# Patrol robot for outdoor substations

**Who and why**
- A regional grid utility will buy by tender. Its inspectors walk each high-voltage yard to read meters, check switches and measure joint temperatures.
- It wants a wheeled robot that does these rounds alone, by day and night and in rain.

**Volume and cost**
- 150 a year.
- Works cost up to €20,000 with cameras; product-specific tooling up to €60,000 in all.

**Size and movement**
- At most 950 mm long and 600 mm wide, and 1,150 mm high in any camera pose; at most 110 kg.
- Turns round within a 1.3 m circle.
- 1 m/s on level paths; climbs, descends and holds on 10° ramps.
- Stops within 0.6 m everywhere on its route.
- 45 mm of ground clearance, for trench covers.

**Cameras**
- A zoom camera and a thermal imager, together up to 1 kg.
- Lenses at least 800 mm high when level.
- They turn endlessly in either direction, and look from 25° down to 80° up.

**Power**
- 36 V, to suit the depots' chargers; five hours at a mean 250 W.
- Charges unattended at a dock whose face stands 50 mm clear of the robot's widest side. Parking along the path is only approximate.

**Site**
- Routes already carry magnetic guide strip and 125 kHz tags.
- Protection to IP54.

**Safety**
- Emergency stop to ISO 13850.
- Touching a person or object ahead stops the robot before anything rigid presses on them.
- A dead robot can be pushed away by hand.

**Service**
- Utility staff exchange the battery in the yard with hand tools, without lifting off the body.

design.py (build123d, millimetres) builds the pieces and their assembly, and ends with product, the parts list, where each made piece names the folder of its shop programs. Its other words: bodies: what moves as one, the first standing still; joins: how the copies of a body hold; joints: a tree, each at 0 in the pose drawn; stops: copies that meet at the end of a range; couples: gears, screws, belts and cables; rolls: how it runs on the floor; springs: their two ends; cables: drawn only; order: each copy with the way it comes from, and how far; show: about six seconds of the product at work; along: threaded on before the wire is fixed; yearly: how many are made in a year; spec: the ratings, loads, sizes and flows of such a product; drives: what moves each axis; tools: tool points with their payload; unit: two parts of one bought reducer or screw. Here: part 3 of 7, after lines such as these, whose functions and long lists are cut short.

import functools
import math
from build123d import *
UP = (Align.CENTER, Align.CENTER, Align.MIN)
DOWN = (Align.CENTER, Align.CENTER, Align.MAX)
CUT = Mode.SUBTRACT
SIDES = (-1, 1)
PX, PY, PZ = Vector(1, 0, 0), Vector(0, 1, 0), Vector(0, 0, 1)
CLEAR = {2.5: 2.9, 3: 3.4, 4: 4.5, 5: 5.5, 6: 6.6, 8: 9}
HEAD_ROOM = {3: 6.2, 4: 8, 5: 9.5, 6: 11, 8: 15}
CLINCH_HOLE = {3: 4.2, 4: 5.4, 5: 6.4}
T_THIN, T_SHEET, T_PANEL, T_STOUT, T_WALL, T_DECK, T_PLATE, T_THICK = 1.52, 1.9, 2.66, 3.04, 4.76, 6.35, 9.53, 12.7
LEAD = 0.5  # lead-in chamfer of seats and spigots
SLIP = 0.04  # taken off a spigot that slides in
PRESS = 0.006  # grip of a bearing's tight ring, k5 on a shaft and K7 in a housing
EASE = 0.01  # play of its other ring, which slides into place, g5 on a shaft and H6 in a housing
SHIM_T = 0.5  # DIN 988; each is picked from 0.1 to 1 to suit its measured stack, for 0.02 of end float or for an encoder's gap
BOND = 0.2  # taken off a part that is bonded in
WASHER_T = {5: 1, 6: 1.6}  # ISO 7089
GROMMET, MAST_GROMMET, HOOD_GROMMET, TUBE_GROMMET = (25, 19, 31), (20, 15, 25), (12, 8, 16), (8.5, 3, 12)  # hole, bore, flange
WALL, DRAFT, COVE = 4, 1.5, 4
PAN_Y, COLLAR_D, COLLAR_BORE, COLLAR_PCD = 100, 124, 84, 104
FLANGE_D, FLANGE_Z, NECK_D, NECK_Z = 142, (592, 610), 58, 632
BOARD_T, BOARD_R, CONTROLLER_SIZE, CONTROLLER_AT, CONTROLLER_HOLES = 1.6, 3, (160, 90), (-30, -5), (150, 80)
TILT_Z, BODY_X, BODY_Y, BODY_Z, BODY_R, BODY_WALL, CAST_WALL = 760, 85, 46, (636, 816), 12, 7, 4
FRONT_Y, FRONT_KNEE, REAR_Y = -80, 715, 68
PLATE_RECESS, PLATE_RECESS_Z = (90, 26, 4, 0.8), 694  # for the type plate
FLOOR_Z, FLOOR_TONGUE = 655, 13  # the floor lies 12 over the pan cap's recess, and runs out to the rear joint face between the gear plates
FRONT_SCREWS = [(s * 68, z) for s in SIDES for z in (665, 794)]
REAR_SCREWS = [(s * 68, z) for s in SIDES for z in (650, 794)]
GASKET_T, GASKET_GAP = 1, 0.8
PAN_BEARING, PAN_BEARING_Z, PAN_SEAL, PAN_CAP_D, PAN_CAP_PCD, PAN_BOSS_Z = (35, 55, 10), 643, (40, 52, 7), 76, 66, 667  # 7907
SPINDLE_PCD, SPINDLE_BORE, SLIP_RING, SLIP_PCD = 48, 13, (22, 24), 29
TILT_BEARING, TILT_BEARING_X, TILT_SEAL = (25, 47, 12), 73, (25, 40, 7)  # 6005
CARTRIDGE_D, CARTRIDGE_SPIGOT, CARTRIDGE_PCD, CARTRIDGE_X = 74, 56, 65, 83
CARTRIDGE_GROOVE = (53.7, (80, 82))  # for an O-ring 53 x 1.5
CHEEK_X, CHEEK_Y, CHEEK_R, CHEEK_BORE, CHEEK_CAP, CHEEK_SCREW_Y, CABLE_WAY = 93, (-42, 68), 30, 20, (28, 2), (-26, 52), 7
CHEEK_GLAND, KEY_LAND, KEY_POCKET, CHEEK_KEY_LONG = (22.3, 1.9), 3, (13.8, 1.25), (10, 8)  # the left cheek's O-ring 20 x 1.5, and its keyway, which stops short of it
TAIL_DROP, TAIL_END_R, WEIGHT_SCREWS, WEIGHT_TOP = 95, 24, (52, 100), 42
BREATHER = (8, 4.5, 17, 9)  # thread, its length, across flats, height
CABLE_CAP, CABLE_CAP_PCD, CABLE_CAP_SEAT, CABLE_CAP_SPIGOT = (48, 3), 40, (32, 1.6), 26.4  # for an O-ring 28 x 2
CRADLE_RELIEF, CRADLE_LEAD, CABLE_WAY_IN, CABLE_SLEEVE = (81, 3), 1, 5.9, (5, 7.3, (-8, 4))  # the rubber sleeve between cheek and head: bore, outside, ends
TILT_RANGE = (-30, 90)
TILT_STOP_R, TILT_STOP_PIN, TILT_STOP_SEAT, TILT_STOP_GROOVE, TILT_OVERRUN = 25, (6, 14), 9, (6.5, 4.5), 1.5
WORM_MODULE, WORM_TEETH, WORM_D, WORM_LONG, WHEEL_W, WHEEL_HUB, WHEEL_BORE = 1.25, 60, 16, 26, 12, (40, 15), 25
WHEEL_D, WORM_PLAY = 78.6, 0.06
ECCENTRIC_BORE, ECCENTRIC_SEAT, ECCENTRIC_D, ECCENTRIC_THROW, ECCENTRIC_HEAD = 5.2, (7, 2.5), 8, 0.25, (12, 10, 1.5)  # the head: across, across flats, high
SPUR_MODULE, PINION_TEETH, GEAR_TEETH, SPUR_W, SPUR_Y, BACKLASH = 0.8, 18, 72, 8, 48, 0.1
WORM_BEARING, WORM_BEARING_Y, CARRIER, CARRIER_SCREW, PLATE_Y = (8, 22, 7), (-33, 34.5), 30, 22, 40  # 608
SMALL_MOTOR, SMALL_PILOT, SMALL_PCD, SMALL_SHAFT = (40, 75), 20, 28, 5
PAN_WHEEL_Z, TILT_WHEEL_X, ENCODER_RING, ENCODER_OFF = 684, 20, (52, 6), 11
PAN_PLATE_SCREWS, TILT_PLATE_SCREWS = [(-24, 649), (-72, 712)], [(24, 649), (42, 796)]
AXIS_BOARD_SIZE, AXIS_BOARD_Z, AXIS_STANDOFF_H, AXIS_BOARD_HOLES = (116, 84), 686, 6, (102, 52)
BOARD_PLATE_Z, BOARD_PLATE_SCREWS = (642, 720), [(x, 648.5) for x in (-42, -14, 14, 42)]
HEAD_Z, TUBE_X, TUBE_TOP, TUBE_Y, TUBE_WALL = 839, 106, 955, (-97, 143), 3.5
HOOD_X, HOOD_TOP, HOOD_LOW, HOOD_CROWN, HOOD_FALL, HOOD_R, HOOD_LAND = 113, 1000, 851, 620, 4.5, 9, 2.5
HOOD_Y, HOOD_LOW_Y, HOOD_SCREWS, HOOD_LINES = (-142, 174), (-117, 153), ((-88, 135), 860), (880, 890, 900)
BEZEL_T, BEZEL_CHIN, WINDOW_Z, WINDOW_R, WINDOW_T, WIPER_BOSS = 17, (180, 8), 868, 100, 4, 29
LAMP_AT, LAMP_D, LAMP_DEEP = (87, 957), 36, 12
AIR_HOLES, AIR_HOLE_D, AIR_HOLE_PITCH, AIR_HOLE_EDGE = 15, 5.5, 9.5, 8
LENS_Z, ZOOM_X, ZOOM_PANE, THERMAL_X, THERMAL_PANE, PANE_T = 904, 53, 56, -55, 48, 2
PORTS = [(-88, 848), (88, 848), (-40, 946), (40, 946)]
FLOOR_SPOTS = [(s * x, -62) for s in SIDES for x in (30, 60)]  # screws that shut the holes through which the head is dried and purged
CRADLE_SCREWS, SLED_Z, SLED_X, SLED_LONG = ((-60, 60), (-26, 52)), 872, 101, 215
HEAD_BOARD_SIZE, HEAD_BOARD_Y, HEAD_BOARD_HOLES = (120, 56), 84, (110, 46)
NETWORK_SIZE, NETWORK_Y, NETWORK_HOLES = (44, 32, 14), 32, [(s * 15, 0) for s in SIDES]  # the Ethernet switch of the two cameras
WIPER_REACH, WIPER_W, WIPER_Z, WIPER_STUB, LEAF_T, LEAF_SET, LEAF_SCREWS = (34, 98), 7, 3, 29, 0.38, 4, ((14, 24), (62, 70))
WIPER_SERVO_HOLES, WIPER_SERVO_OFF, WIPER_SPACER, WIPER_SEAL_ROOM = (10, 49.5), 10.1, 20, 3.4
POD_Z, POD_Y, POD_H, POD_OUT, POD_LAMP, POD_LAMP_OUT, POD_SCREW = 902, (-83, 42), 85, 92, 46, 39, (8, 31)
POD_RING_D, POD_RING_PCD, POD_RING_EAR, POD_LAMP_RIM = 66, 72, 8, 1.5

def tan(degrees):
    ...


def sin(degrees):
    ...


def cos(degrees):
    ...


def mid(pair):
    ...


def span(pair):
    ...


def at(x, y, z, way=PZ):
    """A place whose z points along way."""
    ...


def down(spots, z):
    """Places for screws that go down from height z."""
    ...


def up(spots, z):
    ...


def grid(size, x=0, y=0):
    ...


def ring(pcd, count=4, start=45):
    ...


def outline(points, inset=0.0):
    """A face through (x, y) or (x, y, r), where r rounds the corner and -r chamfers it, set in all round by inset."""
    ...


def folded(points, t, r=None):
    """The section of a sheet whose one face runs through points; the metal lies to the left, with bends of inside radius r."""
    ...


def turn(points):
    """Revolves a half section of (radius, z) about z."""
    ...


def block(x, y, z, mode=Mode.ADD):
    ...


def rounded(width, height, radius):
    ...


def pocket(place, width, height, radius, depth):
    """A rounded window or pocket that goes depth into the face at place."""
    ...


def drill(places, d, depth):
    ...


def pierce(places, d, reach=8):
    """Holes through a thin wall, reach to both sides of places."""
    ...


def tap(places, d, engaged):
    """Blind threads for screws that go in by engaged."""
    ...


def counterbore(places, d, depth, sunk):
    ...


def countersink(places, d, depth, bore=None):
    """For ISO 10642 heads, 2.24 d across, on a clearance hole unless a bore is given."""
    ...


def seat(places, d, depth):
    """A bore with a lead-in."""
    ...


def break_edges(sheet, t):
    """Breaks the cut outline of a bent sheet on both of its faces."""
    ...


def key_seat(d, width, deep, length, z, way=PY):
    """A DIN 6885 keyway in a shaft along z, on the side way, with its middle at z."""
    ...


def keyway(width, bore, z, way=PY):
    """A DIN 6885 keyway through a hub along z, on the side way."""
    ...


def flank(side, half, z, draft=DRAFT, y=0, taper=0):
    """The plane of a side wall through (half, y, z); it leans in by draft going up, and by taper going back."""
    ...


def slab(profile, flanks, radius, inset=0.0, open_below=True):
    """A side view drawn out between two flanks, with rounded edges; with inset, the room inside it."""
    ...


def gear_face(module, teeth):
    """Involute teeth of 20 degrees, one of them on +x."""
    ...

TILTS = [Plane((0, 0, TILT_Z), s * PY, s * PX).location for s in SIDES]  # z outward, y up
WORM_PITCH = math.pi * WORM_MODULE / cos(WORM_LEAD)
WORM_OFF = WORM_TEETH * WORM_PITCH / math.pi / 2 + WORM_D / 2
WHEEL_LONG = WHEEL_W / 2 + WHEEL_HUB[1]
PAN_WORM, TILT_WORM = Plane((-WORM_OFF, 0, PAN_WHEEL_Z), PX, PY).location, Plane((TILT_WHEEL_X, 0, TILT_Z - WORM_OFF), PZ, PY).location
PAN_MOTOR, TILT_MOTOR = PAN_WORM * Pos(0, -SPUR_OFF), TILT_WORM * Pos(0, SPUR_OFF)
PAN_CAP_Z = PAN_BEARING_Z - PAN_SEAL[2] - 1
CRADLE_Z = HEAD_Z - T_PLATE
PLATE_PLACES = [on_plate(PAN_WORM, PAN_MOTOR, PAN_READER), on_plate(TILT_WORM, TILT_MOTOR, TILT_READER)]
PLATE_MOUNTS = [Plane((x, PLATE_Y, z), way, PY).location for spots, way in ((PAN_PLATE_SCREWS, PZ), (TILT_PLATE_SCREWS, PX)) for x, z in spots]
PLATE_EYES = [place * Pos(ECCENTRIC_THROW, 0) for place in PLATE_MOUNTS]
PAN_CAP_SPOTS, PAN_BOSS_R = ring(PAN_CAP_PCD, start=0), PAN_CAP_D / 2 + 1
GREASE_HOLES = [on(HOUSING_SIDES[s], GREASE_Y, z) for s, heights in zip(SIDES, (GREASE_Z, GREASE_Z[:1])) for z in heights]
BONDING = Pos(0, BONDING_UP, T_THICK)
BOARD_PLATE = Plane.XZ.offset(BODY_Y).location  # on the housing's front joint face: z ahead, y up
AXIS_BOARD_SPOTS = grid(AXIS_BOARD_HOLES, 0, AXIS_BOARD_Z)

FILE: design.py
def make_pan_flange():
    high, r = span(FLANGE_Z), FLANGE_D / 2
    with BuildPart() as flange:
        turn([(17.5, -3), (COLLAR_BORE / 2 - SLIP, -3, -LEAD), (COLLAR_BORE / 2 - SLIP, 0), (r, 0, 3), (r, high, 5), (NECK_D / 2, high, -LEAD), (NECK_D / 2, high - 2), (17.5, high - 2)])
        drill(down(ring(COLLAR_PCD), high), CLEAR[8], high)
        counterbore(up(ring(SPINDLE_PCD), -3), 5, high + 1, 6)
    return flange.part


SPINDLE_Z = FLANGE_Z[1] - 2
NUT_Z, PAN_SEAT_TOP = PAN_WHEEL_Z + WHEEL_W / 2, PAN_BEARING_Z + 2 * PAN_BEARING[2] - 0.5


def spindle_blank(stock=0.0):
    """stock lies on the bearings' seat, for grinding."""
    neck, land, r, top = NECK_D / 2 - SLIP / 2, PAN_SEAL[0] / 2, WHEEL_BORE / 2, NUT_Z + 8
    easy, step = (PAN_BEARING[0] - EASE) / 2 + stock, PAN_SEAT_TOP
    with BuildPart() as spindle:
        turn([(SLIP_RING[0] / 2 + 0.25, SPINDLE_Z, -LEAD), (neck, SPINDLE_Z, -LEAD), (neck, NECK_Z, -1), (land, NECK_Z), (land, PAN_BEARING_Z, -LEAD), (easy, PAN_BEARING_Z), (easy, step, -LEAD - stock),
              (r - SLIP / 4, step), (r - SLIP / 4, NUT_Z - 2.5), (r - 1.1, NUT_Z - 2.5), (r - 1.1, NUT_Z), (r, NUT_Z), (r, top, -1), (SPINDLE_BORE / 2, top, -LEAD),
              (SPINDLE_BORE / 2, SPINDLE_Z + SLIP_RING[1] + 2), (SLIP_RING[0] / 2 + 0.25, SPINDLE_Z + SLIP_RING[1] + 2)])
    return spindle.part


PAN_KEY_Z = PAN_WHEEL_Z - 8
PAN_KEY = (WHEEL_BORE, 8, 4, 20, PAN_KEY_Z)


def make_spindle():
    with BuildPart() as spindle:
        add(spindle_blank())
        key_seat(*PAN_KEY)
        tap(up(ring(SPINDLE_PCD), SPINDLE_Z), 5, 7)
        tap(up(ring(SLIP_PCD, 3, 90), SPINDLE_Z), 2.5, 4)
    return spindle.part


def housing_face(y):
    """Half width, foot and top of the housing at y from its middle."""
    grow = (BODY_Y - y) * tan(DRAFT)
    return BODY_X + grow, BODY_Z[0] - grow, BODY_Z[1] - 8 + (BODY_Y - y) * tan(10)


def housing_section(y):
    half, low, top = housing_face(abs(y))
    return Plane.XZ.offset(-y) * outline([(-half, low, BODY_R), (half, low, BODY_R), (half, top, BODY_R), (-half, top, BODY_R)])


def housing_room(y, way):
    """The room in the housing, round its ribs; way 1 is the rear half."""
    d = y * tan(DRAFT)
    x, low, top = BODY_X + 1 - BODY_WALL - 1.2 + d, FLOOR_Z - d, BODY_Z[1] - 8 - BODY_WALL + 1.2 + d
    rib, corner = 62 + d, FRONT_SCREWS[0][1] + 5 - d if way < 0 else low
    right = [(rib, low, 3), (rib, corner, 5), (x, corner, 3), (x, 788 + d, 3), (rib, 788 + d, 5), (rib, top, 3)]
    left = [(-a, b, r) for a, b, r in right[::-1]]
    if way > 0:
        (bx, bz), tx = PAN_PLATE_SCREWS[1], TILT_PLATE_SCREWS[1][0]
        right[4:] = [(tx - 7 + d, 788 + d, 5), (tx - 7 + d, top, 3)]
        left[3:3] = [(-x, bz + 7 - d, 3), (bx + 6 - d, bz + 7 - d, 5), (bx + 6 - d, bz - 7 + d, 5), (-x, bz - 7 + d, 3)]
        right[:2], left[-2:] = [], []
        right[0], left[-1] = (x, corner, 3), (-x, corner, 3)
    return Plane.XZ.offset(-way * y) * outline(right + left)


def pan_boss():
    with BuildPart() as boss:
        with Locations((0, 0, BODY_Z[0] + 1)):
            Cylinder(PAN_BOSS_R, PAN_BOSS_Z - BODY_Z[0] - 1, align=UP)
        for way in SIDES:
            split(bisect_by=Plane((0, 0, PAN_BOSS_Z), z_dir=(0, way * sin(DRAFT), cos(DRAFT))), keep=Keep.BOTTOM)
    return boss.part


def housing_casting(stock=0.0):
    """The housing as cast; stock lies on its two joint faces."""
    with BuildPart() as casting:
        for way in SIDES:
            loft([housing_section(0), housing_section(way * (BODY_Y + stock))], ruled=True)
        for way in SIDES:
            loft([housing_room(0, way), housing_room(BODY_Y + stock, way)], ruled=True, mode=CUT)
        add(pan_boss())
        on_boss = lambda edge: all(abs(math.hypot((edge @ t).X, (edge @ t).Y) - PAN_BOSS_R) < 0.01 and abs((edge @ t).Z - FLOOR_Z) < 2 for t in (0, 0.5, 1))
        fillet(casting.edges().filter_by(on_boss), 3)
    return casting.part


def plate_room():
    """What is milled from the rear ribs, so that the gear plates lie inside the joint face."""
    x, low = BODY_X - BODY_WALL + 0.5, BODY_Z[0] + BODY_WALL - 1
    tongue = [(-FLOOR_TONGUE, low, 6), (-FLOOR_TONGUE, 660), (FLOOR_TONGUE, 660), (FLOOR_TONGUE, low, 6)]
    return outline([(-36, low, 6), *tongue, (36, low, 6), (36, 660, 6), (x, 660, 6), (x, 784, 6), (54, 784, 6), (54, 803, 6), (-54, 803, 6), (-54, 784, 6), (-x, 784, 6), (-x, 660, 6), (-36, 660, 6)])


def make_pan_housing():
    with BuildPart() as housing:
        add(housing_casting())
        extrude(Plane.XZ.offset(-PLATE_Y) * plate_room(), PLATE_Y - BODY_Y, mode=CUT)
        foot = PAN_BEARING_Z
        drill(up([(0, 0)], BODY_Z[0] - 2), PAN_CAP_D + 0.5, foot - BODY_Z[0] + 2)
        seat(up([(0, 0)], foot), PAN_BEARING[1] - PRESS, 2 * PAN_BEARING[2])
        drill(up([(0, 0)], foot), PAN_BEARING[1] - 6, PAN_BOSS_Z - foot)
        tap(up(PAN_CAP_SPOTS, foot), 3, 6)
        for side in TILTS:
            drill([side * Pos(0, 0, BODY_X + 3)], CARTRIDGE_D + 0.5, BODY_X + 3 - CARTRIDGE_X)
            seat([side * Pos(0, 0, CARTRIDGE_X)], CARTRIDGE_SPIGOT, 8)
            drill([side * Pos(*p, CARTRIDGE_X) for p in ring(CARTRIDGE_PCD)], 3, 8)
        tap([at(x, -BODY_Y, z, -PY) for x, z in FRONT_SCREWS] + [at(x, BODY_Y, z, PY) for x, z in REAR_SCREWS], 4, 9)
        tap([BOARD_PLATE * Pos(*p) for p in BOARD_PLATE_SCREWS], 3, 7.5)
        countersink(GREASE_HOLES, 4, BODY_WALL + 1, bore=4)
        tap(PLATE_MOUNTS, 5, 12.5)
        drill(PLATE_MOUNTS, ECCENTRIC_SEAT[0] - 0.2, ECCENTRIC_SEAT[1] + 0.6)  # room under the reamer
        drill(PLATE_MOUNTS, *ECCENTRIC_SEAT)
    return housing.part


COVER_SEAT = 7  # from the joint face to the heads of the cover screws
LIDS = {way: Plane((0, way * (BODY_Y + GASKET_GAP), 0), -way * PX, way * PY).location for way in SIDES}  # z outward, y up


def lid_body(way, inset=0.0, stock=0.0):
    """A cover of the housing as a solid, or the room in it; stock lies on its joint face."""
    half, low, top = housing_face(BODY_Y)
    deep, below = (-FRONT_Y if way < 0 else REAR_Y) - BODY_Y - GASKET_GAP, 12
    foot = [(low - below * tan(DRAFT), -below), (low + deep * tan(DRAFT), deep, BODY_R + 1)]
    knee = [(FRONT_KNEE, deep, 60), (top - 2, 11, BODY_R + 1)] if way < 0 else [(TILT_Z + 12, deep, 30), (top - 2, 7, BODY_R + 1)]
    body = slab(foot + knee + [(top + below * tan(10), -below)], [flank(s, half, 0) for s in SIDES], BODY_R, inset)
    return body.solid().split(Plane.XY.offset(-stock - bool(inset)))


def lid_room(way, stock=0.0):
    screws = FRONT_SCREWS if way < 0 else REAR_SCREWS
    with BuildPart() as room:
        add(lid_body(way, CAST_WALL, stock))
        for x, z in screws:  # bosses that run into the walls beside them
            low, high = z - (7.5 if z > BODY_Z[0] + 20 else 30), z + (7.5 if z < TILT_Z else 30)
            extrude(Pos(x + math.copysign(10, x), mid((low, high)), -stock - 1) * rounded(35, high - low, 7), 40, taper=-DRAFT, mode=CUT)
    return room.part


def lid(way):
    with BuildPart() as cover:
        add(lid_body(way))
        add(lid_room(way), mode=CUT)
        counterbore(down(FRONT_SCREWS if way < 0 else REAR_SCREWS, 40), 4, 40, 40 - COVER_SEAT)
        if way < 0:
            pocket(Pos(0, PLATE_RECESS_Z, -FRONT_Y - BODY_Y - GASKET_GAP), *PLATE_RECESS)
    return cover.part


def make_front_lid():
    return lid(-1)


def make_rear_lid():
    return lid(1)


def lid_gasket(screws):
    half, low, top = housing_face(BODY_Y)
    rim = [(-half, low, BODY_R), (half, low, BODY_R), (half, top, BODY_R), (-half, top, BODY_R)]
    with BuildPart() as gasket:
        with BuildSketch():
            add(outline(rim, 0.5))
            add(outline(rim, CAST_WALL + 1), mode=CUT)
            for x, z in screws:
                with Locations((math.copysign(73, x), z + (3 if z > TILT_Z else -3 if z < 660 else 0))):
                    RectangleRounded(20, 13 if 660 < z < TILT_Z else 17, 6)
            add(outline(rim, 0.5), mode=Mode.INTERSECT)
        extrude(amount=-GASKET_T)
        pierce(screws, CLEAR[4])
    return gasket.part


def make_front_gasket():
    return lid_gasket(FRONT_SCREWS)


def make_rear_gasket():
    return lid_gasket(REAR_SCREWS)


def pan_cap_blank():
    high = PAN_BEARING_Z - PAN_CAP_Z
    with BuildPart() as cap:
        turn([(PAN_SEAL[1] / 2, 0, -LEAD), (PAN_CAP_D / 2, 0, -LEAD), (PAN_CAP_D / 2, high, -LEAD), (PAN_SEAL[1] / 2, high)])
    return cap.part


def make_pan_cap():
    with BuildPart() as cap:
        add(pan_cap_blank())
        counterbore(up(PAN_CAP_SPOTS, 0), 3, PAN_BEARING_Z - PAN_CAP_Z, 4)
    return cap.part


def stop_groove():
    """The right cheek's pin runs in it, and ends the tilt just beyond its range, before the hood meets the beacon or the cradle a lid."""
    past = TILT_OVERRUN - math.degrees((TILT_STOP_GROOVE[0] - TILT_STOP_PIN[0]) / 2 / TILT_STOP_R)
    with BuildSketch() as groove:
        SlotArc(CenterArc((0, 0), TILT_STOP_R, 270 + TILT_RANGE[0] - past, span(TILT_RANGE) + 2 * past, mode=Mode.PRIVATE), TILT_STOP_GROOVE[0])
    return groove.sketch

def make_cartridge():
    r, tight, shoulder, end = CARTRIDGE_SPIGOT / 2 - SLIP / 2, (TILT_BEARING[1] - PRESS) / 2, TILT_BEARING_X + TILT_BEARING[2], CHEEK_X - 1
    floor, (near, far) = CARTRIDGE_GROOVE[0] / 2, CARTRIDGE_GROOVE[1]
    with BuildPart() as cartridge:
        turn([(tight, TILT_BEARING_X, -LEAD), (r, TILT_BEARING_X, -LEAD), (r, near), (floor, near), (floor, far), (r, far), (r, CARTRIDGE_X), (CARTRIDGE_D / 2, CARTRIDGE_X), (CARTRIDGE_D / 2, end, -LEAD),
              (TILT_SEAL[1] / 2, end, -LEAD), (TILT_SEAL[1] / 2, shoulder), (tight, shoulder)])
        counterbore(down(ring(CARTRIDGE_PCD), end), 3, end - CARTRIDGE_X, 3.5)
        extrude(Pos(0, 0, end) * stop_groove(), TILT_STOP_GROOVE[1], dir=-PZ, mode=CUT)
    return cartridge.part


SHAFT_END = CHEEK_X + T_THICK - 2.5
SHAFT_FRAME = TILTS[1]  # z along +x, y up
WHEEL_FACE = TILT_WHEEL_X - WHEEL_W / 2
TILT_KEY_X, SHAFT_WAY_X = TILT_WHEEL_X + 7, -16
SHAFT_BORE = (10.5, SHAFT_END - SHAFT_WAY_X)
SHAFT_KEYS = [(WHEEL_BORE, 8, 4, 20, TILT_KEY_X, PX), *[(CHEEK_BORE, 6, 3.5, 20, s * (CHEEK_X + land + 10), -PX) for s, land in zip(SIDES, (0, KEY_LAND))],
              (WHEEL_BORE + 5, 8, WHEEL_BORE / 2 + 3.5, 24, SHAFT_WAY_X + 6, -PX),  # the head cable goes in here
              (CHEEK_BORE, CABLE_WAY, CHEEK_BORE / 2, 20, CHEEK_X + CABLE_WAY_IN - CABLE_WAY / 2 + 10, PY)]  # and up into the cheek here


def tilt_shaft_blank(stock=0.0):
    """stock lies on the seats of bearings and wheel, for grinding."""
    r, easy, end = WHEEL_BORE / 2, (TILT_BEARING[0] - EASE) / 2 + stock, CHEEK_BORE / 2 - SLIP / 4
    with BuildPart() as shaft:
        turn([(0, -SHAFT_END), (end, -SHAFT_END, -LEAD), (end, -CHEEK_X), (easy, -CHEEK_X, -LEAD - stock), (easy, -TILT_BEARING_X), (r + 2.5, -TILT_BEARING_X), (r + 2.5, WHEEL_FACE), (easy, WHEEL_FACE),
              (easy, CHEEK_X, -LEAD - stock), (end, CHEEK_X), (end, SHAFT_END, -LEAD), (0, SHAFT_END)])
        drill([(0, 0, SHAFT_END)], *SHAFT_BORE)
        with Locations((0, 0, SHAFT_WAY_X)):
            Cone(0, SHAFT_BORE[0] / 2, SHAFT_BORE[0] / 2 * tan(20), align=DOWN, mode=CUT)
    return shaft.part


def make_tilt_shaft():
    with BuildPart() as shaft:
        add(tilt_shaft_blank())
        for key in SHAFT_KEYS:
            key_seat(*key)
    return shaft.part


def make_tilt_sleeve():
    long = TILT_BEARING_X - TILT_WHEEL_X - WHEEL_LONG - SHIM_T
    with BuildPart() as sleeve:
        turn([(WHEEL_BORE / 2 + 0.1, 0, -LEAD), (15, 0, -LEAD), (15, long, -LEAD), (WHEEL_BORE / 2 + 0.1, long, -LEAD)])
    return sleeve.part


CHEEK_SET_X = CHEEK_BORE / 2 + 2.5 + 16  # an M5 x 16 set screw on the key
WEIGHT_SPOTS, WEIGHT_SUNK = [(0, -y) for y in WEIGHT_SCREWS], 5.4


def cheek_face(side):
    """Built about the tilt axis, with y up; the left one has a tail for the counterweight."""
    with BuildSketch() as face:
        with Locations((0, -TAIL_DROP * (side > 0))):
            Circle(TAIL_END_R if side > 0 else CHEEK_R)
        with Locations((side * mid(CHEEK_Y), HEAD_Z - TILT_Z - 7)):
            Rectangle(span(CHEEK_Y), 14)
        make_hull()
    return face.sketch


def cheek(side):
    """Its z points outward."""
    with BuildPart() as plate:
        extrude(cheek_face(side), T_THICK)
        seat(up([(0, 0)], 0), CHEEK_BORE, T_THICK)
        drill([at(side * CHEEK_Y[0], 0, T_THICK / 2, -side * PX)], 5, -CHEEK_Y[0])
        countersink([(side * y, CRADLE_Z + T_PLATE / 2 - TILT_Z, T_THICK) for y in CHEEK_SCREW_Y], 4, T_THICK)
    return plate.part


def make_right_cheek():
    with BuildPart() as plate:
        add(cheek(-1))
        keyway(6, CHEEK_BORE, (0, T_THICK), PX)
        drill([(0, 0, T_THICK)], *CHEEK_CAP)
        tap([BONDING], 4, 6)
        drill(up([(0, -TILT_STOP_R)], 0), TILT_STOP_PIN[0], TILT_STOP_SEAT)  # for the stop pin
    return plate.part


def key_pocket():
    """The left cheek's keyway is milled from outside, and is longer by the cutter's radius."""
    reach, corner = KEY_POCKET
    return Pos(-reach / 2, 0) * rounded(reach, 6, corner)


def make_left_cheek():
    """An O-ring against the shaft's shoulder keeps the rain from its keyway and cable way."""
    with BuildPart() as plate:
        add(cheek(1))
        drill(up([(0, 0)], 0), *CHEEK_GLAND)
        extrude(Pos(0, 0, T_THICK) * key_pocket(), KEY_LAND - T_THICK, mode=CUT)
        drill([(0, 0, T_THICK)], *CABLE_CAP_SEAT)
        tap(down(ring(CABLE_CAP_PCD), T_THICK), 3, 5)
        counterbore(down(WEIGHT_SPOTS, T_THICK), 4, T_THICK, WEIGHT_SUNK)
        drill([at(0, HEAD_Z - TILT_Z, CABLE_WAY_IN, PY)], CABLE_WAY, HEAD_Z - TILT_Z)
    return plate.part


def make_counterweight():
    with BuildPart() as weight:
        with BuildSketch():
            with Locations((0, -mid((WEIGHT_TOP, TAIL_DROP + TAIL_END_R - 1)))):
                Rectangle(2 * (TAIL_END_R - 1), TAIL_DROP + TAIL_END_R - 1 - WEIGHT_TOP)
            fillet(vertices().group_by(Axis.Y)[0], TAIL_END_R - 2)
            fillet(vertices().group_by(Axis.Y)[-1], 4)
        extrude(amount=-T_WALL)
        pierce(WEIGHT_SPOTS, 4)
    return weight.part


def make_cable_cap():
    """It comes off to lead the head cable round the corner from the shaft into the cheek."""
    (d, t), r, deep = CABLE_CAP, CABLE_CAP_SPIGOT / 2, CABLE_CAP_SEAT[1] - 0.1
    with BuildPart() as cap:
        turn([(0, -deep), (r, -deep), (r, 0), (d / 2, 0), (d / 2, t, -LEAD), (0, t)])
        pierce(ring(CABLE_CAP_PCD), CLEAR[3], t)
        pierce([(0, 0)], BREATHER[0], t)
    return cap.part


def make_cheek_cap():
    r, deep = CHEEK_CAP[0] / 2 - BOND / 4, CHEEK_CAP[1]
    with BuildPart() as cap:
        turn([(0, -deep), (r, -deep), (r, 0), (r + 2, 0), (r + 2, 2, -1), (0, 2)])
    return cap.part


CRADLE_SPOTS = [(x, y) for x in CRADLE_SCREWS[0] for y in CRADLE_SCREWS[1]]


def make_cradle():
    with BuildPart() as cradle:
        block((-CHEEK_X, CHEEK_X), CHEEK_Y, (0, T_PLATE))
        chamfer(cradle.edges().filter_by(Axis.Y).group_by(Axis.Z)[0], CRADLE_LEAD)  # leads it in between the cheeks
        block((-CRADLE_RELIEF[0], CRADLE_RELIEF[0]), CHEEK_Y, (0, CRADLE_RELIEF[1]), CUT)  # room for the rear lid when the head looks up
        countersink(up(CRADLE_SPOTS, CRADLE_RELIEF[1]), 6, T_PLATE)
        tap([at(s * CHEEK_X, y, T_PLATE / 2, s * PX) for s in SIDES for y in CHEEK_SCREW_Y], 4, 7.5)
    return cradle.part


# ---------------------------------------------------------------- worm drive of both axes

WORM_END, WORM_ROOT, CARRIER_WINDOW = SPUR_Y + SPUR_W + 6, WORM_D / 2 - 1.25 * WORM_MODULE, (52, WHEEL_W + 4, 4.2)
WORM_SEAT_END = WORM_BEARING_Y[1] + WORM_BEARING[2]  # the rear bearing stands out of the carrier, and pilots it in the gear plate


def worm_blank(stock=0.0):
    """The worm before its thread is cut, with stock on the journals for grinding."""
    r, tip, (first, second) = WORM_BEARING[0] / 2, WORM_D / 2 + WORM_MODULE, WORM_BEARING_Y
    tight, easy, near, half = r + PRESS / 2 + stock, r - SLIP / 4 + stock, first + WORM_BEARING[2], WORM_LONG / 2
    with BuildPart() as worm:
        turn([(0, first), (tight, first, -LEAD - stock), (tight, near), (5.75, near), (5.75, -half), (tip, -half, -1), (tip, half, -1), (5.75, half), (5.75, second), (tight, second), (tight, WORM_SEAT_END),
              (easy, WORM_SEAT_END), (easy, WORM_END, -LEAD - stock), (0, WORM_END)])
    return worm.part


def worm_gap(r):
    """Half the gap between two turns at a radius; the backlash comes off the wheel."""
    return WORM_PITCH / 4 + (r - WORM_D / 2) * tan(20)


def make_worm():
    """One right-hand start; a gap between two turns lies on +x at z = 0."""
    root, out, gap = WORM_ROOT, WORM_D / 2 + WORM_MODULE + 0.3, worm_gap
    section = Plane.XZ * outline([(root, -gap(root)), (out, -gap(out)), (out, gap(out)), (root, gap(root))])
    groove = Solid.sweep(section, Wire([Edge.make_helix(WORM_PITCH, WORM_PITCH, WORM_D / 2)]), is_frenet=True)
    turns = math.ceil(WORM_LONG / 2 / WORM_PITCH + 0.4)
    with BuildPart() as worm:
        add(worm_blank())
        for k in range(-turns, turns):
            add(Pos(0, 0, k * WORM_PITCH) * groove, mode=CUT)
        block((WORM_BEARING[0] / 2 - 0.5, 5), (-4, 4), (WORM_END - 7, WORM_END), CUT)
    return worm.part


def tooth_gap(z, steps=5):
    """The gap between two teeth of the worm wheel in the plane z: the room that the worm's thread sweeps as the two roll on each other."""
    pitch, tip = WORM_OFF - WORM_D / 2, WORM_D / 2 + 1.25 * WORM_MODULE
    radii = [tip - k * (tip - max(WORM_ROOT - 1, abs(z))) / 200 for k in range(200)]
    root, flanks = WORM_OFF - math.sqrt(tip ** 2 - z ** 2) + 0.05, []
    for side in SIDES:
        rack = [(WORM_OFF - math.sqrt(r * r - z * z), WORM_PITCH * math.asin(z / r) / math.tau + side * (WORM_PITCH / 2 - worm_gap(r) + WORM_PLAY / 2)) for r in radii]
        swept = lambda rho: side * max(side * (way * (math.acos(x / rho) - math.sqrt(rho * rho - x * x) / pitch) + y / pitch) for x, y in rack if x < rho for way in SIDES)
        rhos = [root + k * (WHEEL_D / 2 + 0.2 - root) / steps for k in range(steps + 1)]
        flanks.append([Vector(rho * math.cos(swept(rho)), rho * math.sin(swept(rho)), z) for rho in rhos])
    return Wire([*[Edge.make_spline(points) for points in flanks], *[Edge.make_line(flanks[0][k], flanks[1][k]) for k in (0, -1)]])


def make_worm_wheel():
    """A catalogue wheel whose teeth are throated round the worm, so that they bear along a line."""
    half = WHEEL_W / 2
    gap = Solid.make_loft([tooth_gap(k * (half + 0.1) / 3) for k in range(-3, 4)])
    with BuildPart() as wheel:
        turn([(WHEEL_BORE / 2, -WHEEL_LONG, -LEAD), (WHEEL_HUB[0] / 2, -WHEEL_LONG, -LEAD), (WHEEL_HUB[0] / 2, -half), (WHEEL_D / 2, -half), (WHEEL_D / 2, half), (WHEEL_BORE / 2, half, -LEAD)])
        Torus(WORM_OFF, WORM_D / 2 - WORM_MODULE, mode=CUT)
        add([Rot(0, 0, (k + 0.5) * 360 / WORM_TEETH) * gap for k in range(WORM_TEETH)], mode=CUT)
        keyway(8, WHEEL_BORE, (-WHEEL_LONG, half))
    return wheel.part


GEAR_HUB, PINION_HUB, SPUR_HUB_LONG = 18, 12, 6


def spur_blank(teeth, bore, hub):
    tip, end = SPUR_MODULE * (teeth / 2 + 1), SPUR_W + SPUR_HUB_LONG
    with BuildPart() as blank:
        turn([(bore / 2, 0, -0.3), (tip, 0), (tip, SPUR_W), (hub / 2, SPUR_W), (hub / 2, end, -0.3), (bore / 2, end)])
    return blank.part


def spur(teeth, bore, hub):
    with BuildPart() as gear:
        extrude(gear_face(SPUR_MODULE, teeth), SPUR_W)
        turn([(0, SPUR_W), (hub / 2, SPUR_W), (hub / 2, SPUR_W + SPUR_HUB_LONG, -0.3), (0, SPUR_W + SPUR_HUB_LONG)])
        turn_out = [(0, 0), (bore / 2 + 0.3, 0), (bore / 2, 0.3), (bore / 2, SPUR_W + SPUR_HUB_LONG), (0, SPUR_W + SPUR_HUB_LONG)]
        revolve(Plane.XZ * outline(turn_out), Axis.Z, mode=CUT)
        drill([at(hub / 2, 0, SPUR_W + SPUR_HUB_LONG / 2, PX)], 3, hub / 2)
    return gear.part


def make_gear():
    return spur(GEAR_TEETH, WORM_BEARING[0], GEAR_HUB)


def make_pinion():
    return spur(PINION_TEETH, SMALL_SHAFT, PINION_HUB)


CARRIER_CLIP = Plane((0, -CARRIER / 2, 18), -PZ, -PY).location  # grips the slip ring's leads, and so turns its rotor


def make_worm_carrier():
    end = WORM_BEARING_Y[0] - 3
    with BuildPart() as carrier:
        block((-CARRIER / 2, CARRIER / 2), (-CARRIER / 2, CARRIER / 2), (end, PLATE_Y))
        seat([(0, 0, PLATE_Y)], WORM_BEARING[1] + EASE, PLATE_Y - WORM_BEARING_Y[0])
        drill([(0, 0, PLATE_Y)], WORM_BEARING[1] - 4, PLATE_Y - end)
        pocket(Plane((CARRIER / 2, 0, 0), PZ, PX).location, *CARRIER_WINDOW, CARRIER / 2 - 4)
        tap(down(grid((CARRIER_SCREW, CARRIER_SCREW)), PLATE_Y), 4, 10)
        drill([CARRIER_CLIP], 4, CARRIER / 2)
    return carrier.part


def gear_plate(points, worm, motor, places, eyes):
    """Laid out in the housing's x and z."""
    with BuildPart() as plate:
        extrude(Plane.XZ.offset(-PLATE_Y) * outline(points), -T_DECK)
        pierce([worm * Pos(0, 0, PLATE_Y)], WORM_BEARING[1] - 4)
        seat([worm * Pos(0, 0, PLATE_Y) * Rot(180, 0, 0)], WORM_BEARING[1] + EASE, WORM_SEAT_END + SHIM_T - PLATE_Y)
        pierce([motor * Pos(0, 0, PLATE_Y)], SMALL_PILOT + 0.2)
        countersink(places[0], 4, T_DECK)
        countersink(places[1], 3, T_DECK)
        pierce(places[2], CLEAR[3])
        pierce(eyes, ECCENTRIC_D)
    return plate.part


def make_pan_gear_plate():
    points = [(-33, 643.5, 4), (-15, 643.5, 4), (-15, 664, 3), (11, 664, 3), (11, 682, 3), (-26, 682, 3), (-26, 740, 6), (-66, 740, 6), (-66, 722, 3), (-78, 718, 3), (-78, 700, 3), (-66, 692, 3), (-66, 664, 6), (-33, 664, 3)]
    return gear_plate(points, PAN_WORM, PAN_MOTOR, PLATE_PLACES[0], PLATE_EYES[:2])


def make_tilt_gear_plate():
    """It keeps its full width from foot to foot, since it takes the worm's thrust and carries the encoder's reader."""
    points = [(15, 643.5, 4), (33, 643.5, 4), (33, 657, 3), (76, 663, 6), (76, 780, 6), (51, 786, 3), (51, 801.5, 4), (1, 801.5, 6), (1, 694, 6), (15, 688, 4)]
    return gear_plate(points, TILT_WORM, TILT_MOTOR, PLATE_PLACES[1], PLATE_EYES[2:])


ECCENTRIC_LIFT = 0.3  # its shoulder stays off the housing, so that its head clamps the plate


def eccentric_blank():
    pin, stock, (head, _, high) = (ECCENTRIC_SEAT[0] - SLIP / 2) / 2, ECCENTRIC_D / 2 + 2 * ECCENTRIC_THROW, ECCENTRIC_HEAD
    end, top = ECCENTRIC_LIFT - ECCENTRIC_SEAT[1], T_DECK + high
    with BuildPart() as blank:
        turn([(ECCENTRIC_BORE / 2, end), (pin, end, -0.3), (pin, ECCENTRIC_LIFT), (stock, ECCENTRIC_LIFT), (stock, T_DECK), (head / 2, T_DECK), (head / 2, top), (ECCENTRIC_BORE / 2, top)])
    return blank.part


def make_mesh_eccentric():
    """Two carry each gear plate. Turned alike by their flats, they move the worm up to 0.25 toward its wheel or away; the plate's screws then clamp them."""
    head, flats, high = ECCENTRIC_HEAD
    with BuildPart() as bush:
        add(eccentric_blank())
        with BuildSketch(Plane.XY.offset(ECCENTRIC_LIFT)):
            Circle(head / 2)
            with Locations((ECCENTRIC_THROW, 0)):
                Circle((ECCENTRIC_D - SLIP) / 2, mode=CUT)
        extrude(amount=T_DECK - ECCENTRIC_LIFT, mode=CUT)
        for s in SIDES:
            block((-head, head), (s * flats / 2, s * head), (T_DECK, T_DECK + high), CUT)
    return bush.part


def make_board_plate():
    """Carries the axis board in the housing's open front, with the plugs facing out; no lead goes to the lid."""
    with BuildPart() as plate:
        extrude(Pos(0, mid(BOARD_PLATE_Z)) * rounded(AXIS_BOARD_SIZE[0], span(BOARD_PLATE_Z), 4), T_PANEL)
        pierce(AXIS_BOARD_SPOTS, CLINCH_HOLE[3])
        countersink(down(BOARD_PLATE_SCREWS, T_PANEL), 3, T_PANEL)
    return plate.part


def bare_board(size, holes):
    with BuildPart() as board:
        with BuildSketch():
            RectangleRounded(*size, BOARD_R)
        extrude(amount=BOARD_T)
        pierce(grid(holes), 3.2)
    return board.part


def make_controller_board():
    return bare_board(CONTROLLER_SIZE, CONTROLLER_HOLES)


def make_axis_board():
    return bare_board(AXIS_BOARD_SIZE, AXIS_BOARD_HOLES)


def make_head_board():
    return bare_board(HEAD_BOARD_SIZE, HEAD_BOARD_HOLES)


# ---------------------------------------------------------------- head

BEZEL_Y = TUBE_Y[0] - GASKET_GAP
FACE_Y = BEZEL_Y - BEZEL_T
FACE = Plane.XZ.offset(-FACE_Y).location  # x across, y up, z ahead
BACK = Plane((0, TUBE_Y[1] + GASKET_GAP, 0), -PX, PY).location
HOOD_IN = HOOD_X - T_SHEET
HOOD_PLACES = [at(s * HOOD_X, y, HOOD_SCREWS[1], s * PX) for s in SIDES for y in HOOD_SCREWS[0]]
PODS = [Plane((s * HOOD_X, mid(POD_Y), POD_Z), -s * PZ, s * PX).location for s in SIDES]  # z outward, y to the rear
POD_SPOTS = [(s * POD_SCREW[1], POD_SCREW[0]) for s in SIDES]
POD_WAY = (0, 34)
POD_FACE = Plane((0, POD_LAMP_OUT * tan(DRAFT) - span(POD_Y) / 2, POD_LAMP_OUT), PX, (0, -cos(DRAFT), sin(DRAFT))).location  # its y runs to the pod's tip
POD_LENS = POD_FACE * Pos(0, 0, -POD_LAMP_RIM)
POD_RING_SPOTS = ring(POD_RING_PCD, 3, 90)
LENSES = ((ZOOM_X, ZOOM_PANE), (THERMAL_X, THERMAL_PANE))
SLED_SCREWS = [(s * 72, SLED_Z - 12) for s in SIDES]
CAMERA_HOLES = ((30, 90), (30, 70))
CAMERA_SPOTS = [(x, BEZEL_Y + y) for x, holes in zip((ZOOM_X, THERMAL_X), CAMERA_HOLES) for y in holes]
HEAD_BOARD_SPOTS = grid(HEAD_BOARD_HOLES, 0, HEAD_BOARD_Y)
SERVO_SPOTS = grid(WIPER_SERVO_HOLES, 0, WINDOW_Z + WIPER_SERVO_OFF)
CABLE_X = CHEEK_X + CABLE_WAY_IN
NETWORK_SPOTS = [(x, NETWORK_Y + y) for x, y in NETWORK_HOLES]


def tube_section():
    """The extrusion: screw ports, rails for the cradle's screws, ledges for the sled and ribs for the hood."""
    x, w, z = TUBE_X, TUBE_WALL, HOOD_SCREWS[1]
    right = [(x, HEAD_Z, 5), (x, z - 6, 1), (HOOD_IN - 0.1, z - 6, 1), (HOOD_IN - 0.1, z + 6, 1), (x, z + 6, 1), (x, TUBE_TOP, 10)]
    floor, port, rail = HEAD_Z + w, PORTS[1], CRADLE_SCREWS[0][1]
    room = [(rail - 8, floor, 2), (rail - 8, floor + 6, 2), (rail + 8, floor + 6, 2), (rail + 8, floor, 2), (port[0] - 5, floor, 2), (port[0] - 5, port[1] + 5, 4), (port[0] + 5, port[1] + 5, 4), (port[0] + 5, floor, 2),
            (x - w, floor, 2), (x - w, SLED_Z - T_SHEET - 4, 1), (x - w - 6, SLED_Z - T_SHEET - 4, 1), (x - w - 6, SLED_Z - T_SHEET, 1), (x - w, SLED_Z - T_SHEET, 0.5), (x - w, TUBE_TOP - w, 6.5),
            (PORTS[3][0] + 5, TUBE_TOP - w, 2), (PORTS[3][0] + 5, PORTS[3][1] - 5, 4), (PORTS[3][0] - 5, PORTS[3][1] - 5, 4), (PORTS[3][0] - 5, TUBE_TOP - w, 2)]
    both = lambda half: outline(half + [(-a, b, r) for a, b, r in half[::-1]])
    return both(right) - both(room)


def make_head_tube():
    with BuildPart() as tube:
        extrude(Plane.XZ.offset(-TUBE_Y[0]) * tube_section(), -span(TUBE_Y))
        tap([at(x, y, z, way * PY) for way, y in zip(SIDES, TUBE_Y) for x, z in PORTS], 4, 11)
        drill(up(CRADLE_SPOTS, HEAD_Z), 6, TUBE_WALL + 6)
        drill(up(FLOOR_SPOTS, HEAD_Z), 5, TUBE_WALL + 6)
        drill(up([(CABLE_X, 0)], HEAD_Z), CABLE_WAY, TUBE_WALL + 2.5)
        drill(HOOD_PLACES, 4, HOOD_X - TUBE_X + TUBE_WALL)
        drill([p * Pos(*POD_WAY) for p in PODS], TUBE_GROMMET[0], HOOD_X - TUBE_X + TUBE_WALL)
    return tube.part


def crown(half, top, radius, corner, low):
    """Two upright sides under a crowned top; a short land lies between the crown and each corner."""
    lean = math.degrees(math.asin((half - corner) / math.hypot(radius - corner, HOOD_LAND)) - math.atan2(HOOD_LAND, radius - corner))
    end = (radius * sin(lean), top - radius * (1 - cos(lean)))
    land = (end[0] + HOOD_LAND * cos(lean), end[1] - HOOD_LAND * sin(lean))
    side = (half, land[1] - corner * cos(lean))
    with BuildSketch() as section:
        with BuildLine():
            Polyline((0, low), (half, low), side)
            RadiusArc(side, land, -corner)
            Line(land, end)
            mirror(about=Plane.YZ)
            ThreePointArc(end, (0, top), (-end[0], end[1]))
        make_face()
    return section.sketch


HOOD_AXIS = Plane((0, HOOD_Y[0], HOOD_TOP), PX, (0, -cos(HOOD_FALL), sin(HOOD_FALL)))  # its z runs forward along the ridge


def hood_lines():
    """The ends of the three lines along each side, y and z."""
    return [((HOOD_LOW_Y[0] + 1, z), (HOOD_LOW_Y[1] + 1, z)) for z in HOOD_LINES]


def hood_sheet(brushed=False):
    long, drop = span(HOOD_Y), -24
    corner = lambda along: HOOD_AXIS.from_local_coords((0, drop, -along))
    over = lambda along: HOOD_AXIS.from_local_coords((0, 5, -along))
    side_view = [*[(p.Y, p.Z) for p in (corner(long), over(long), over(0), corner(0))], (HOOD_LOW_Y[0], HOOD_LOW, 4), (HOOD_LOW_Y[1], HOOD_LOW, 4)]
    with BuildPart() as hood:
        extrude(HOOD_AXIS * (crown(HOOD_X, 0, HOOD_CROWN, HOOD_R + T_SHEET, -200) - crown(HOOD_IN, -T_SHEET, HOOD_CROWN - T_SHEET, HOOD_R, -210)), long + 1, both=True)
        extrude(Plane.YZ * outline(side_view), HOOD_X + 1, both=True, mode=Mode.INTERSECT)
        if brushed:
            break_edges(hood, T_SHEET)
        pierce(HOOD_PLACES + [pod * Pos(*p) for pod in PODS for p in POD_SPOTS], CLEAR[4])
        pierce([pod * Pos(*POD_WAY) for pod in PODS], HOOD_GROMMET[0])
        for (y0, z), (y1, _) in hood_lines():
            for s in SIDES:
                block((s * (HOOD_X - 0.25), s * HOOD_X), (y0, y1), (z - 0.4, z + 0.4), CUT)
    return hood.part


def make_hood():
    return hood_sheet(brushed=True)


def window_face(grow=0.0):
    with BuildSketch() as window:
        with Locations((0, WINDOW_Z)):
            Circle(WINDOW_R + grow)
            Circle(WIPER_BOSS - grow, mode=CUT)
            with Locations((0, -grow)):
                Rectangle(3 * WINDOW_R, 2 * WINDOW_R, align=(Align.CENTER, Align.MAX), mode=CUT)
        fillet(window.vertices(), 3.4 + grow)
    return window.sketch


def make_bezel():
    """Built with its face on z = 0, x across and y up."""
    top = HOOD_TOP - T_SHEET - 0.8 - (BEZEL_Y - HOOD_Y[0]) * tan(HOOD_FALL)
    with BuildPart() as bezel:
        with BuildSketch():
            add(crown(HOOD_IN - 0.4, top, HOOD_CROWN - T_SHEET, HOOD_R, HEAD_Z))
            fillet([v for v in vertices() if v.Y < HEAD_Z + 1], 12)
            with BuildLine():  # the chin under the wiper
                ends = [(s * BEZEL_CHIN[0] / 2, HEAD_Z) for s in SIDES]
                SagittaArc(*ends, -BEZEL_CHIN[1])
                Line(*ends)
            make_face()
        extrude(amount=-BEZEL_T)
        extrude(window_face(), -WINDOW_T, mode=CUT)
        for x, d in LENSES:
            drill([(x, LENS_Z)], d - 6, BEZEL_T)
        lamps = [(s * LAMP_AT[0], LAMP_AT[1]) for s in SIDES]
        seat(lamps, LAMP_D, LAMP_DEEP)
        drill([(s * (LAMP_AT[0] - 3), LAMP_AT[1] - 12) for s in SIDES], 5.5, BEZEL_T)
        across = [(k - (AIR_HOLES - 1) / 2) * AIR_HOLE_PITCH for k in range(AIR_HOLES)]  # these let air through between hood and tube
        drill([(x, top - HOOD_CROWN + math.sqrt((HOOD_CROWN - AIR_HOLE_EDGE) ** 2 - x ** 2)) for x in across], AIR_HOLE_D, BEZEL_T)
        counterbore(PORTS, 4, BEZEL_T, WINDOW_T + 4.5)
        seat([(0, WINDOW_Z)], 10, BEZEL_T)
        tap(up(SLED_SCREWS, -BEZEL_T), 4, 8)
        tap(up(SERVO_SPOTS, -BEZEL_T), 3, 7.5)
    return bezel.part


def make_window_plate():
    with BuildPart() as plate:
        extrude(window_face(-BOND), -WINDOW_T)
        for x, d in LENSES:
            drill([(x, LENS_Z)], d - 6, WINDOW_T)
            drill([(x, LENS_Z)], d + BOND, PANE_T)
        drill(PORTS[2:], HEAD_ROOM[4], WINDOW_T)  # the bezel's upper screws pass
    return plate.part


def head_outline(inset=0.0):
    return outline([(-TUBE_X, HEAD_Z, 5), (TUBE_X, HEAD_Z, 5), (TUBE_X, TUBE_TOP, 10), (-TUBE_X, TUBE_TOP, 10)], inset)


def make_rear_cap():
    with BuildPart() as cap:
        extrude(head_outline(), T_PLATE)
        pierce(PORTS, CLEAR[4], T_PLATE)
    return cap.part


def make_head_gasket():
    with BuildPart() as gasket:
        with BuildSketch():
            add(head_outline())
            add(head_outline(TUBE_WALL + 0.5), mode=CUT)
            with Locations(*[(x, z + (1 if z > LENS_Z else -1)) for x, z in PORTS]):
                RectangleRounded(11, 13, 3)
        extrude(amount=GASKET_T)
        pierce(PORTS, CLEAR[4])
    return gasket.part


def make_sled():
    t, low = T_SHEET, SLED_SCREWS[0][1] - 5.5
    with BuildPart() as sled:
        extrude(Plane.YZ * folded([(BEZEL_Y + SLED_LONG, SLED_Z), (BEZEL_Y, SLED_Z), (BEZEL_Y, low)], t), SLED_X - 19, both=True)
        block((-SLED_X, SLED_X), (BEZEL_Y + 10, BEZEL_Y + SLED_LONG), (SLED_Z - t, SLED_Z))
        block((-14, 14), (BEZEL_Y, BEZEL_Y + 62), (low, SLED_Z), CUT)  # room for the wiper's servo
        block((SLED_X - 15, SLED_X), (-12, 12), (low, SLED_Z), CUT)  # and for the head cable
        pierce([at(x, BEZEL_Y, z, PY) for x, z in SLED_SCREWS] + down(CAMERA_SPOTS + NETWORK_SPOTS, SLED_Z), CLEAR[4], 3)
        pierce(down(HEAD_BOARD_SPOTS, SLED_Z), CLINCH_HOLE[3])
    return sled.part


def pod_body(inset=0.0, stock=0.0):
    """Built on its joint face, with z outward and y to the rear."""
    half, below, long = POD_H / 2, 12, span(POD_Y) / 2
    view = [(-half - below * tan(DRAFT), -below), (1.5 - half, 58, 34), (0, POD_OUT, 12), (half - 1.5, 58, 34), (half + below * tan(DRAFT), -below)]
    body = Rot(0, 0, 90) * slab(view, [flank(-1, long, 0), flank(1, long, 0, 14)], 7, inset)
    return body.solid().split(Plane.XY.offset(-stock - bool(inset)))


def pod_room(stock=0.0):
    with BuildPart() as room:
        add(pod_body(CAST_WALL, stock))
        for x, y in POD_SPOTS:
            extrude(Pos(x + math.copysign(9, x), y, -stock - 1) * rounded(30, 12, 5.5), POD_OUT - 10, taper=-1, mode=CUT)
    return room.part


def make_pod():
    with BuildPart() as pod:
        add(pod_body())
        add(pod_room(), mode=CUT)
        drill([POD_LENS * Pos(0, 0, 4)], POD_LAMP + 6, 4)
        drill([POD_LENS], POD_LAMP, 6)
        drill([POD_FACE * Pos(*p) for p in POD_RING_SPOTS], 3, CAST_WALL)
        tap(up(POD_SPOTS, 0), 4, 8)
    return pod.part


def make_pod_ring():
    """Frames the lamp, and laps its rim."""
    with BuildPart() as frame:
        with BuildSketch() as face:
            Circle(POD_RING_D / 2)
            with PolarLocations(POD_RING_PCD / 4, len(POD_RING_SPOTS), 90):
                SlotCenterToCenter(POD_RING_PCD / 2, POD_RING_EAR)
            Circle(POD_LAMP / 2, mode=CUT)
        extrude(face.sketch, T_STOUT)
        fillet([e for e in frame.edges().filter_by(Axis.Z) if abs(e.center().Y) > 1 and e.is_interior], 2.5)
        pierce(POD_RING_SPOTS, CLEAR[3])
    return frame.part


WIPER = FACE * Pos(0, WINDOW_Z)
WIPER_REAR, WIPER_SOCKET, WIPER_HUB = -BEZEL_T - 10.5, (6, 4.5), 11
SPLINE_SCREW_Z = WIPER_REAR + 2


def wiper_shaft_blank():
    r = 3 - SLIP / 2
    with BuildPart() as shaft:
        turn([(0, WIPER_REAR), (WIPER_HUB / 2, WIPER_REAR, -0.3), (WIPER_HUB / 2, -BEZEL_T - 0.5), (r, -BEZEL_T - 0.5), (r, 10, -LEAD), (0, 10)])
    return shaft.part


def make_wiper_shaft():
    with BuildPart() as shaft:
        add(wiper_shaft_blank())
        drill(up([(0, 0)], WIPER_REAR), *WIPER_SOCKET)  # takes the servo's spline
        drill([at(WIPER_HUB / 2, 0, SPLINE_SCREW_Z, PX)], 2.5, WIPER_HUB / 2)
        block((-3, 3), (2.5, 3), (2, 10), CUT)
    return shaft.part


def make_wiper_bush():
    with BuildPart() as bush:
        turn([(3.02, WIPER_SEAL_ROOM - BEZEL_T, -0.3), (5.02, WIPER_SEAL_ROOM - BEZEL_T, -LEAD), (5.02, 0), (6.5, 0), (6.5, 1.5), (3.02, 1.5)])
    return bush.part


LEAF_Z = (WIPER_Z + T_DECK, WIPER_Z + T_WALL)  # on the arm, and on the holder
LEAF_PLACES = [[Pos(-x, 0, z + LEAF_T) for x in xs] for xs, z in zip(LEAF_SCREWS, LEAF_Z)]


def make_wiper_arm():
    """It points along -x."""
    half = WIPER_W / 2
    with BuildPart() as arm:
        with BuildSketch(Plane.XY.offset(WIPER_Z)):
            Circle(9)
            add(outline([(0, -half), (0, half), (-WIPER_STUB, half, 1), (-WIPER_STUB, -half, 1)]))
            fillet([v for v in vertices() if -10 < v.X < -5], 6)
        extrude(amount=T_DECK)
        pierce([(0, 0, WIPER_Z)], 6)
        pierce(LEAF_PLACES[0], 3)
        drill([at(0, 9, WIPER_Z + T_DECK / 2, PY)], 3, 9)
    return arm.part


def make_wiper_leaf():
    """Bent 4 degrees further than it sits, or 2 mm at the blade, it presses the blade on with 0.8 N, or 13 N a metre."""
    (first, _), (inner, outer) = LEAF_SCREWS
    with BuildPart() as leaf:
        extrude(Plane.XZ * folded([(-outer - 4, LEAF_Z[1]), (4 - inner, LEAF_Z[1]), (-WIPER_STUB - 1, LEAF_Z[0]), (4 - first, LEAF_Z[0])], LEAF_T, 2), WIPER_W / 2, both=True)
        pierce(LEAF_PLACES[0] + LEAF_PLACES[1], CLEAR[3])
    return leaf.part


def make_wiper_holder():
    with BuildPart() as holder:
        extrude(Pos(-mid(WIPER_REACH), 0, WIPER_Z) * rounded(span(WIPER_REACH), WIPER_W, 2), T_WALL)
        pierce(LEAF_PLACES[1], 3)
    return holder.part


def make_wiper_blade():
    with BuildPart() as blade:
        extrude(Plane.YZ.offset(-WIPER_REACH[1] + 1) * outline([(-2.5, 3), (-2.5, 2), (-0.35, 2), (-0.35, -0.3), (0.35, -0.3), (0.35, 2), (2.5, 2), (2.5, 3)]), span(WIPER_REACH) - 1)
    return blade.part


# ---------------------------------------------------------------- standard parts

CAP_HEAD = {2.5: 4.5, 3: 5.5, 4: 7, 5: 8.5, 6: 10, 8: 13}
BUTTON_HEAD = {3: 5.7, 4: 7.6, 5: 9.5, 6: 10.5}

LOCK_NUT = {3: (5.5, 4), 4: (7, 5), 6: (10, 7), 8: (13, 9.2), 12: (18, 14.4)}
CLINCH_BODY = {4: 7.9, 5: 8.7}


def hexagon(af, z, mode=Mode.ADD):
    with BuildSketch(Plane.XY.offset(z[0])) as flats:
        RegularPolygon(af / 2, 6, major_radius=False)
    extrude(flats.sketch, span(z), mode=mode)


@functools.cache
def standard(name):
    """A fastener by its designation."""
    kind, size = name.split()
    d, length = [*map(float, size.lstrip("M").split("x")), 0][:2]
    r = d / 2
    tip = [(0, -length), (r, -length, -0.12 * d)]
    with BuildPart() as part:
        if kind == "ISO4762":
            turn([*tip, (r, 0), (CAP_HEAD[d] / 2, 0), (CAP_HEAD[d] / 2, d, -0.08 * d), (0, d)])
            hexagon(0.8 * d, (0.45 * d, d), CUT)
        elif kind == "ISO7380":
            turn([*tip, (r, 0), (BUTTON_HEAD[d] / 2, 0), (BUTTON_HEAD[d] / 2, 0.08 * d), (0.7 * d, 0.55 * d, 0.5 * d), (0, 0.55 * d)])
            hexagon(0.6 * d, (0.2 * d, d), CUT)
        elif kind == "ISO10642":
            turn([*tip, (r, -0.62 * d), (1.12 * d, 0), (0, 0)])
            hexagon(0.6 * d, (-0.45 * d, 0), CUT)
        elif kind == "ISO4026":
            turn([*tip, (r, 0), (0, 0)])
            hexagon(0.5 * d, (-0.5 * d, 0), CUT)
        elif kind == "TAPPING":
            turn([(0, -length), (0.1 * d, -length), (r, 0.8 * d - length), (r, 0), (0.95 * d, 0), (0.95 * d, 0.8 * d, 0.4 * d), (0, 0.8 * d)])
        elif kind == "ISO2338":
            turn([(0, 0), (r, 0, -0.1 * d), (r, length, -0.1 * d), (0, length)])
        elif kind == "ISO10511":
            af, high = LOCK_NUT[d]
            hexagon(af, (0, 0.74 * high))
            turn([(0, 0), (0.47 * af, 0), (0.47 * af, high, 0.1 * d), (0, high)])
        elif kind == "CLINCH":
            turn([(0, -0.9), (CLINCH_HOLE[d] / 2, -0.9), (CLINCH_HOLE[d] / 2, 0), (CLINCH_BODY[d] / 2, 0), (CLINCH_BODY[d] / 2, 2), (0, 2)])
        elif kind == "STANDOFF":
            Cylinder(CLINCH_HOLE[d] / 2, length, align=UP)
        elif kind == "ISO7089":
            turn([(0.53 * d, 0), (d, 0), (d, WASHER_T[d]), (0.53 * d, WASHER_T[d])])
        elif kind == "ORING":
            Torus(r + length / 2, length / 2)
        elif kind == "DIN6799":
            Cylinder(d, 1, align=UP)
            block((0, d), (-0.42 * d, 0.42 * d), (0, 1), CUT)
        if kind in ("ISO10511", "CLINCH", "STANDOFF", "DIN6799"):
            pierce([(0, 0)], d, 20)
    return part.part


@functools.cache
def sleeve(bore, outside, long):
    with BuildPart() as part:
        turn([(bore / 2, 0), (outside / 2, 0), (outside / 2, long), (bore / 2, long)])
    return part.part


def inner_ring(bore, outside, width):
    return sleeve(bore, bore + 0.32 * (outside - bore), width)


def outer_ring(bore, outside, width):
    return sleeve(bore + 0.32 * (outside - bore) + 0.3, outside, width)
